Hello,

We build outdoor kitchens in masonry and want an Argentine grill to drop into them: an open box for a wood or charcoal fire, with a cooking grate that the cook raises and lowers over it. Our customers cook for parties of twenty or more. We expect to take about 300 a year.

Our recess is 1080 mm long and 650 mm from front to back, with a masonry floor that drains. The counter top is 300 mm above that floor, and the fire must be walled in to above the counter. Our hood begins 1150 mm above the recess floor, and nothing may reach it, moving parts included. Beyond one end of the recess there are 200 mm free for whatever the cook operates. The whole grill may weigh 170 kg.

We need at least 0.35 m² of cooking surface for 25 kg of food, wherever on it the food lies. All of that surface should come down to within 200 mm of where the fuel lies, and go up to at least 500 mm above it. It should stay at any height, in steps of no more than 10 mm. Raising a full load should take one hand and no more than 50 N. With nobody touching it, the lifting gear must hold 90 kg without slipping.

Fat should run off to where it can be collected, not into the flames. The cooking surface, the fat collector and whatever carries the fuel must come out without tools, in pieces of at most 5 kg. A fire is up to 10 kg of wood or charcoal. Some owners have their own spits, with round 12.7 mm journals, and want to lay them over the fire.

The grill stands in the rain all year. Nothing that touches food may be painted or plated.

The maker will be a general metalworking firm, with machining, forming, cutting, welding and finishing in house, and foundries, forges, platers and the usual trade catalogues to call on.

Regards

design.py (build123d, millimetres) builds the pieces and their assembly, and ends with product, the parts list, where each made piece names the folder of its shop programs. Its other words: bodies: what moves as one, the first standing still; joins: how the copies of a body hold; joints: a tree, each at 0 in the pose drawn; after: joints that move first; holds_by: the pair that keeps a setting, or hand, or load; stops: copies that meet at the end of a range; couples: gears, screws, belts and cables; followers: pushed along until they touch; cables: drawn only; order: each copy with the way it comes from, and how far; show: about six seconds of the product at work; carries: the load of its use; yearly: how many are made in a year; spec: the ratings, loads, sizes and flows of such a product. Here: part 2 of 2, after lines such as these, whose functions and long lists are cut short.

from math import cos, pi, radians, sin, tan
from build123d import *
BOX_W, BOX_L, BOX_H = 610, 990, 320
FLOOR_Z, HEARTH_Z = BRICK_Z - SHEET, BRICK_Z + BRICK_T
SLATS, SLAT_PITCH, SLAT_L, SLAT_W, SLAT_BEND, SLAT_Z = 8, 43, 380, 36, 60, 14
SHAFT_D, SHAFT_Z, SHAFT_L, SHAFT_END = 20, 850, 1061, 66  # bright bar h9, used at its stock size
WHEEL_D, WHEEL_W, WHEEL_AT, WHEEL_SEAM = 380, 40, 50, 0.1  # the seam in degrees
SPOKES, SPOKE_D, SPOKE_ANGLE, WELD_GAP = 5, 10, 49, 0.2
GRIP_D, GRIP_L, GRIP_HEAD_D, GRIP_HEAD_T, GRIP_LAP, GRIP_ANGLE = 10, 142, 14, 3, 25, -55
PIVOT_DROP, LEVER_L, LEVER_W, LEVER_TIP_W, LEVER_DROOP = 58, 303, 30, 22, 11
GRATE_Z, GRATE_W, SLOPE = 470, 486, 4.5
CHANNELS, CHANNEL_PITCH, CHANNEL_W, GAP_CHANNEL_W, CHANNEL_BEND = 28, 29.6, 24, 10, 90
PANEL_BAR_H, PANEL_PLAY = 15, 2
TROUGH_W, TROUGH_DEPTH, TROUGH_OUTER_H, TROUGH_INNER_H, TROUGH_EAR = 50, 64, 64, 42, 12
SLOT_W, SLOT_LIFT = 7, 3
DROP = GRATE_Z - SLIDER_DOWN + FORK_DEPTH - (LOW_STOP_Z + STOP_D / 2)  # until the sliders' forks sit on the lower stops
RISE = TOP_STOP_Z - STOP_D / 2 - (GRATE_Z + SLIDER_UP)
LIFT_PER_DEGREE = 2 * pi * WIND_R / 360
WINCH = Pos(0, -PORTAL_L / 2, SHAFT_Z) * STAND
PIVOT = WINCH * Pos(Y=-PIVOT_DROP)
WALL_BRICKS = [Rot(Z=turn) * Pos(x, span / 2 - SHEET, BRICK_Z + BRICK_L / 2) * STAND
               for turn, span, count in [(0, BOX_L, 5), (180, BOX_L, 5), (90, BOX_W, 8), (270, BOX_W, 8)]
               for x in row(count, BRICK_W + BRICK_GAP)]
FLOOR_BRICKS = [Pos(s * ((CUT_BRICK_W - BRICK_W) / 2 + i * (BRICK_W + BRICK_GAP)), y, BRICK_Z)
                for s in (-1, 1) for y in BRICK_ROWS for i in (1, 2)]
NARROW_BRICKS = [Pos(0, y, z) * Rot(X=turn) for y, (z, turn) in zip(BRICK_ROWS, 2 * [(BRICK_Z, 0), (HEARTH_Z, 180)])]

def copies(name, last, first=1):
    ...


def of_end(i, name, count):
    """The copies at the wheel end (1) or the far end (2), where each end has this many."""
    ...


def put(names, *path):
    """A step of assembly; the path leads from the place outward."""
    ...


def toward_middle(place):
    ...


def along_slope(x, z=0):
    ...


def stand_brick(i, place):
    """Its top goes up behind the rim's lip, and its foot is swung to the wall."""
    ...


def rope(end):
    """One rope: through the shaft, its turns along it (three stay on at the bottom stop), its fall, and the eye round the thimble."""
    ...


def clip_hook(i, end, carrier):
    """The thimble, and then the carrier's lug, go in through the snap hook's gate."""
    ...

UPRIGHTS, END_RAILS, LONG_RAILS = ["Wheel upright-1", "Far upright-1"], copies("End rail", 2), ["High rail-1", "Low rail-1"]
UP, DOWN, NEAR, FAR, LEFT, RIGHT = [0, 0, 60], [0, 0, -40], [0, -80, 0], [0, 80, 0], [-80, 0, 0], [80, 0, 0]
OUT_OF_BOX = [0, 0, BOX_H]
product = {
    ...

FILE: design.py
    "joints": [
        {"name": "wheel", "type": "hinge", "on": "frame", "moves": "winch", "at": WINCH.position, "axis": [0, 1, 0],
         "range": [-DROP / LIFT_PER_DEGREE, RISE / LIFT_PER_DEGREE], "holds_by": ["Pawl lever-1", "Ratchet-1"]},
        {"name": "pawl", "type": "hinge", "on": "frame", "moves": "pawl", "at": PIVOT.position, "axis": [0, 1, 0],
         "range": [0, LEVER_DROOP], "after": {"wheel": 4.5}},  # the wheel is eased up, to free the hook
        {"name": "lift", "type": "slide", "on": "frame", "moves": "grate", "at": [0, 0, GRATE_Z], "axis": [0, 0, 1],
         "range": [-DROP, RISE]},
    ],
    "stops": [{"joint": "lift", "at": -DROP, "between": ["Slider-1", "Spacer-1"]},
              {"joint": "lift", "at": RISE, "between": ["Slider-1", "Top stop screw-1"]},
              {"joint": "pawl", "at": LEVER_DROOP, "between": ["Pawl lever-1", "Pawl stop-1"]}],
    # The ropes wind on the shaft and can only pull; the grate sinks by its own weight
    "couples": [{"follows": "lift", "drive": "wheel", "ratio": LIFT_PER_DEGREE, "drum": "Shaft-1", "cable": True}],
    "followers": [{"joint": "pawl", "between": ["Pawl lever-1", "Ratchet-1"], "toward": -1}],
    "cables": [rope(-1), rope(1)],
    "order": [
        *[{"group": f"end wall {i}", "steps": [put(f"End wall-{i}"), put(f"Backing bar-{i}", DOWN, inward)]}
          for i, inward in [(1, FAR), (2, NEAR)]],
        {"group": "firebox", "steps": [
            put("Floor-1"), put(copies("Floor stiffener", 3), DOWN), put("Side wall-1", LEFT), put("Side wall-2", RIGHT),
            put("@end wall 1", NEAR), put("@end wall 2", FAR)]},
        put("@firebox"),
        *[stand_brick(i, place) for i, place in enumerate(WALL_BRICKS, 1)],
        *[put(f"{name}-{i}", UP, toward_middle(place), OUT_OF_BOX)
          for name, places in [("Floor brick", FLOOR_BRICKS), ("Narrow brick", NARROW_BRICKS)] for i, place in enumerate(places, 1)],
        *[{"group": f"carrier end {i}", "steps": [
            put(f"End rail-{i}"), put(f"Rail cap-{i}", LEFT), put(of_end(i, "Hanger pin", 2), outward),
            put(f"Slider-{i}", outward), put(f"Lug-{i}", inward)]} for i, outward, inward in [(1, NEAR, FAR), (2, FAR, NEAR)]],
        {"group": "carrier", "steps": [put(LONG_RAILS), put("@carrier end 1", NEAR), put("@carrier end 2", FAR)]},
        clip_hook(1, -1, "@carrier"), clip_hook(2, 1, "@hooked carrier 1"),
        {"group": "portal", "steps": [
            put("Crossbar-1"), put("Wheel upright-1", NEAR), put("Far upright-1", FAR), put(copies("Foot plate", 2), DOWN),
            put(["Gusset-2", "Gusset-3"], LEFT), put(["Gusset-1", "Gusset-4"], RIGHT), put("Guide-1", FAR), put("Guide-2", NEAR),
            put("Pawl stud-1", NEAR), put("Pawl stop-1", LEFT), put("Bush-1", NEAR), put("Bush-2", FAR),
            put(of_end(1, "Rivet nut", 2), NEAR), put(of_end(2, "Rivet nut", 2), FAR),
            *[put(f"Stop nut-{i}", way) for i, way in enumerate((FAR, RIGHT, NEAR, LEFT), 1)],
            put("Top stop screw-1", RIGHT), put("Top stop screw-2", LEFT),
            # The carrier slides onto the guides from below, and the lower stops keep it there
            put("@hooked carrier 2", [0, 0, -GRATE_Z]),
            *[put(f"{name}-{i}", inward) for i, inward in [(1, FAR), (2, NEAR)] for name in ("Spacer", "Low stop screw")]]},
        put("@portal", OUT_OF_BOX), put(copies("Foot washer", 4), UP), put(copies("Foot bolt", 4), UP),
        put("Shaft-1", [0, -SHAFT_L, 0]), put("Collar-1", FAR), put("Set screw-1", DOWN),
        put("Pawl lever-1", NEAR), put("Pawl washer-1", NEAR), put("Pawl nut-1", NEAR),
        {"group": "grip", "steps": [put("Grip pin-1"), put("Grip coil-1", [0, GRIP_L + 10, 0])]},
        {"group": "wheel", "steps": [
            put("Hub-1"), put("Ratchet-1", FAR), put(copies("Spoke", SPOKES), NEAR), put("Wheel rim-1", NEAR), put("@grip", NEAR)]},
        put("@wheel", NEAR), put("Cross pin-1", [0, 0, WHEEL_D]),
        # The ropes are drawn equally taut with the carrier on its lower stops, and these sleeves are swaged to them
        put(copies("Rope ferrule", 2), RIGHT), put(copies("Rope stop", 2), DOWN),
        *[step for i in (1, 2) for step in [
            {"group": f"fuel grate {i}", "steps": [
                put(of_end(i, "Fuel grate end", 2)), put(of_end(i, "Fuel bearer", 2), UP), put(of_end(i, "Fuel slat", SLATS), UP),
                put(f"Fuel screen-{i}", UP)]},
            put(f"@fuel grate {i}", [0, 0, BOX_H - HEARTH_Z + 10], [BOX_W, 0, 0]),
            {"group": f"panel {i}", "steps": [
                put(of_end(i, "Panel bar", 2)), put(of_end(i, "Gap channel", CHANNELS // 2), UP),
                put(of_end(i, "V channel", CHANNELS // 2), UP)]},
            put(f"@panel {i}", along_slope(0, PANEL_BAR_H + PANEL_PLAY), along_slope(BOX_W))]],
        {"group": "trough", "steps": [put("Trough-1"), put("Trough end-1", NEAR), put("Trough end-2", FAR)]},
        put("@trough", along_slope(0, SLOT_LIFT), along_slope(-2 * TROUGH_W)),
        put("Spit bracket-1", NEAR), put(of_end(1, "Bracket screw", 2), NEAR),
        put("Spit bracket-2", FAR), put(of_end(2, "Bracket screw", 2), FAR),
    ],
    "show": [{"move": {"wheel": 994.5}, "seconds": 1.8}, {"move": {"pawl": LEVER_DROOP}, "seconds": 0.4},
             {"move": {"wheel": -1075.5, "pawl": LEVER_DROOP}, "seconds": 2.4}, {"move": {"pawl": 2}, "seconds": 0.3},
             {"move": {"wheel": 4.5}, "seconds": 1.6}],
    "carries": [{"on": copies("V channel", CHANNELS), "newtons": 250}],
    "spec": {"work": [{"drive": "wheel", "by": "hand", "out": "lift", "travel": 430, "newtons": 250}],
             "loads": [{"joint": "wheel", "newton_metres": 10},  # 90 kg on the ropes
                       {"joint": "pawl", "newtons": 200}]},  # a hand's full force on the lever
}
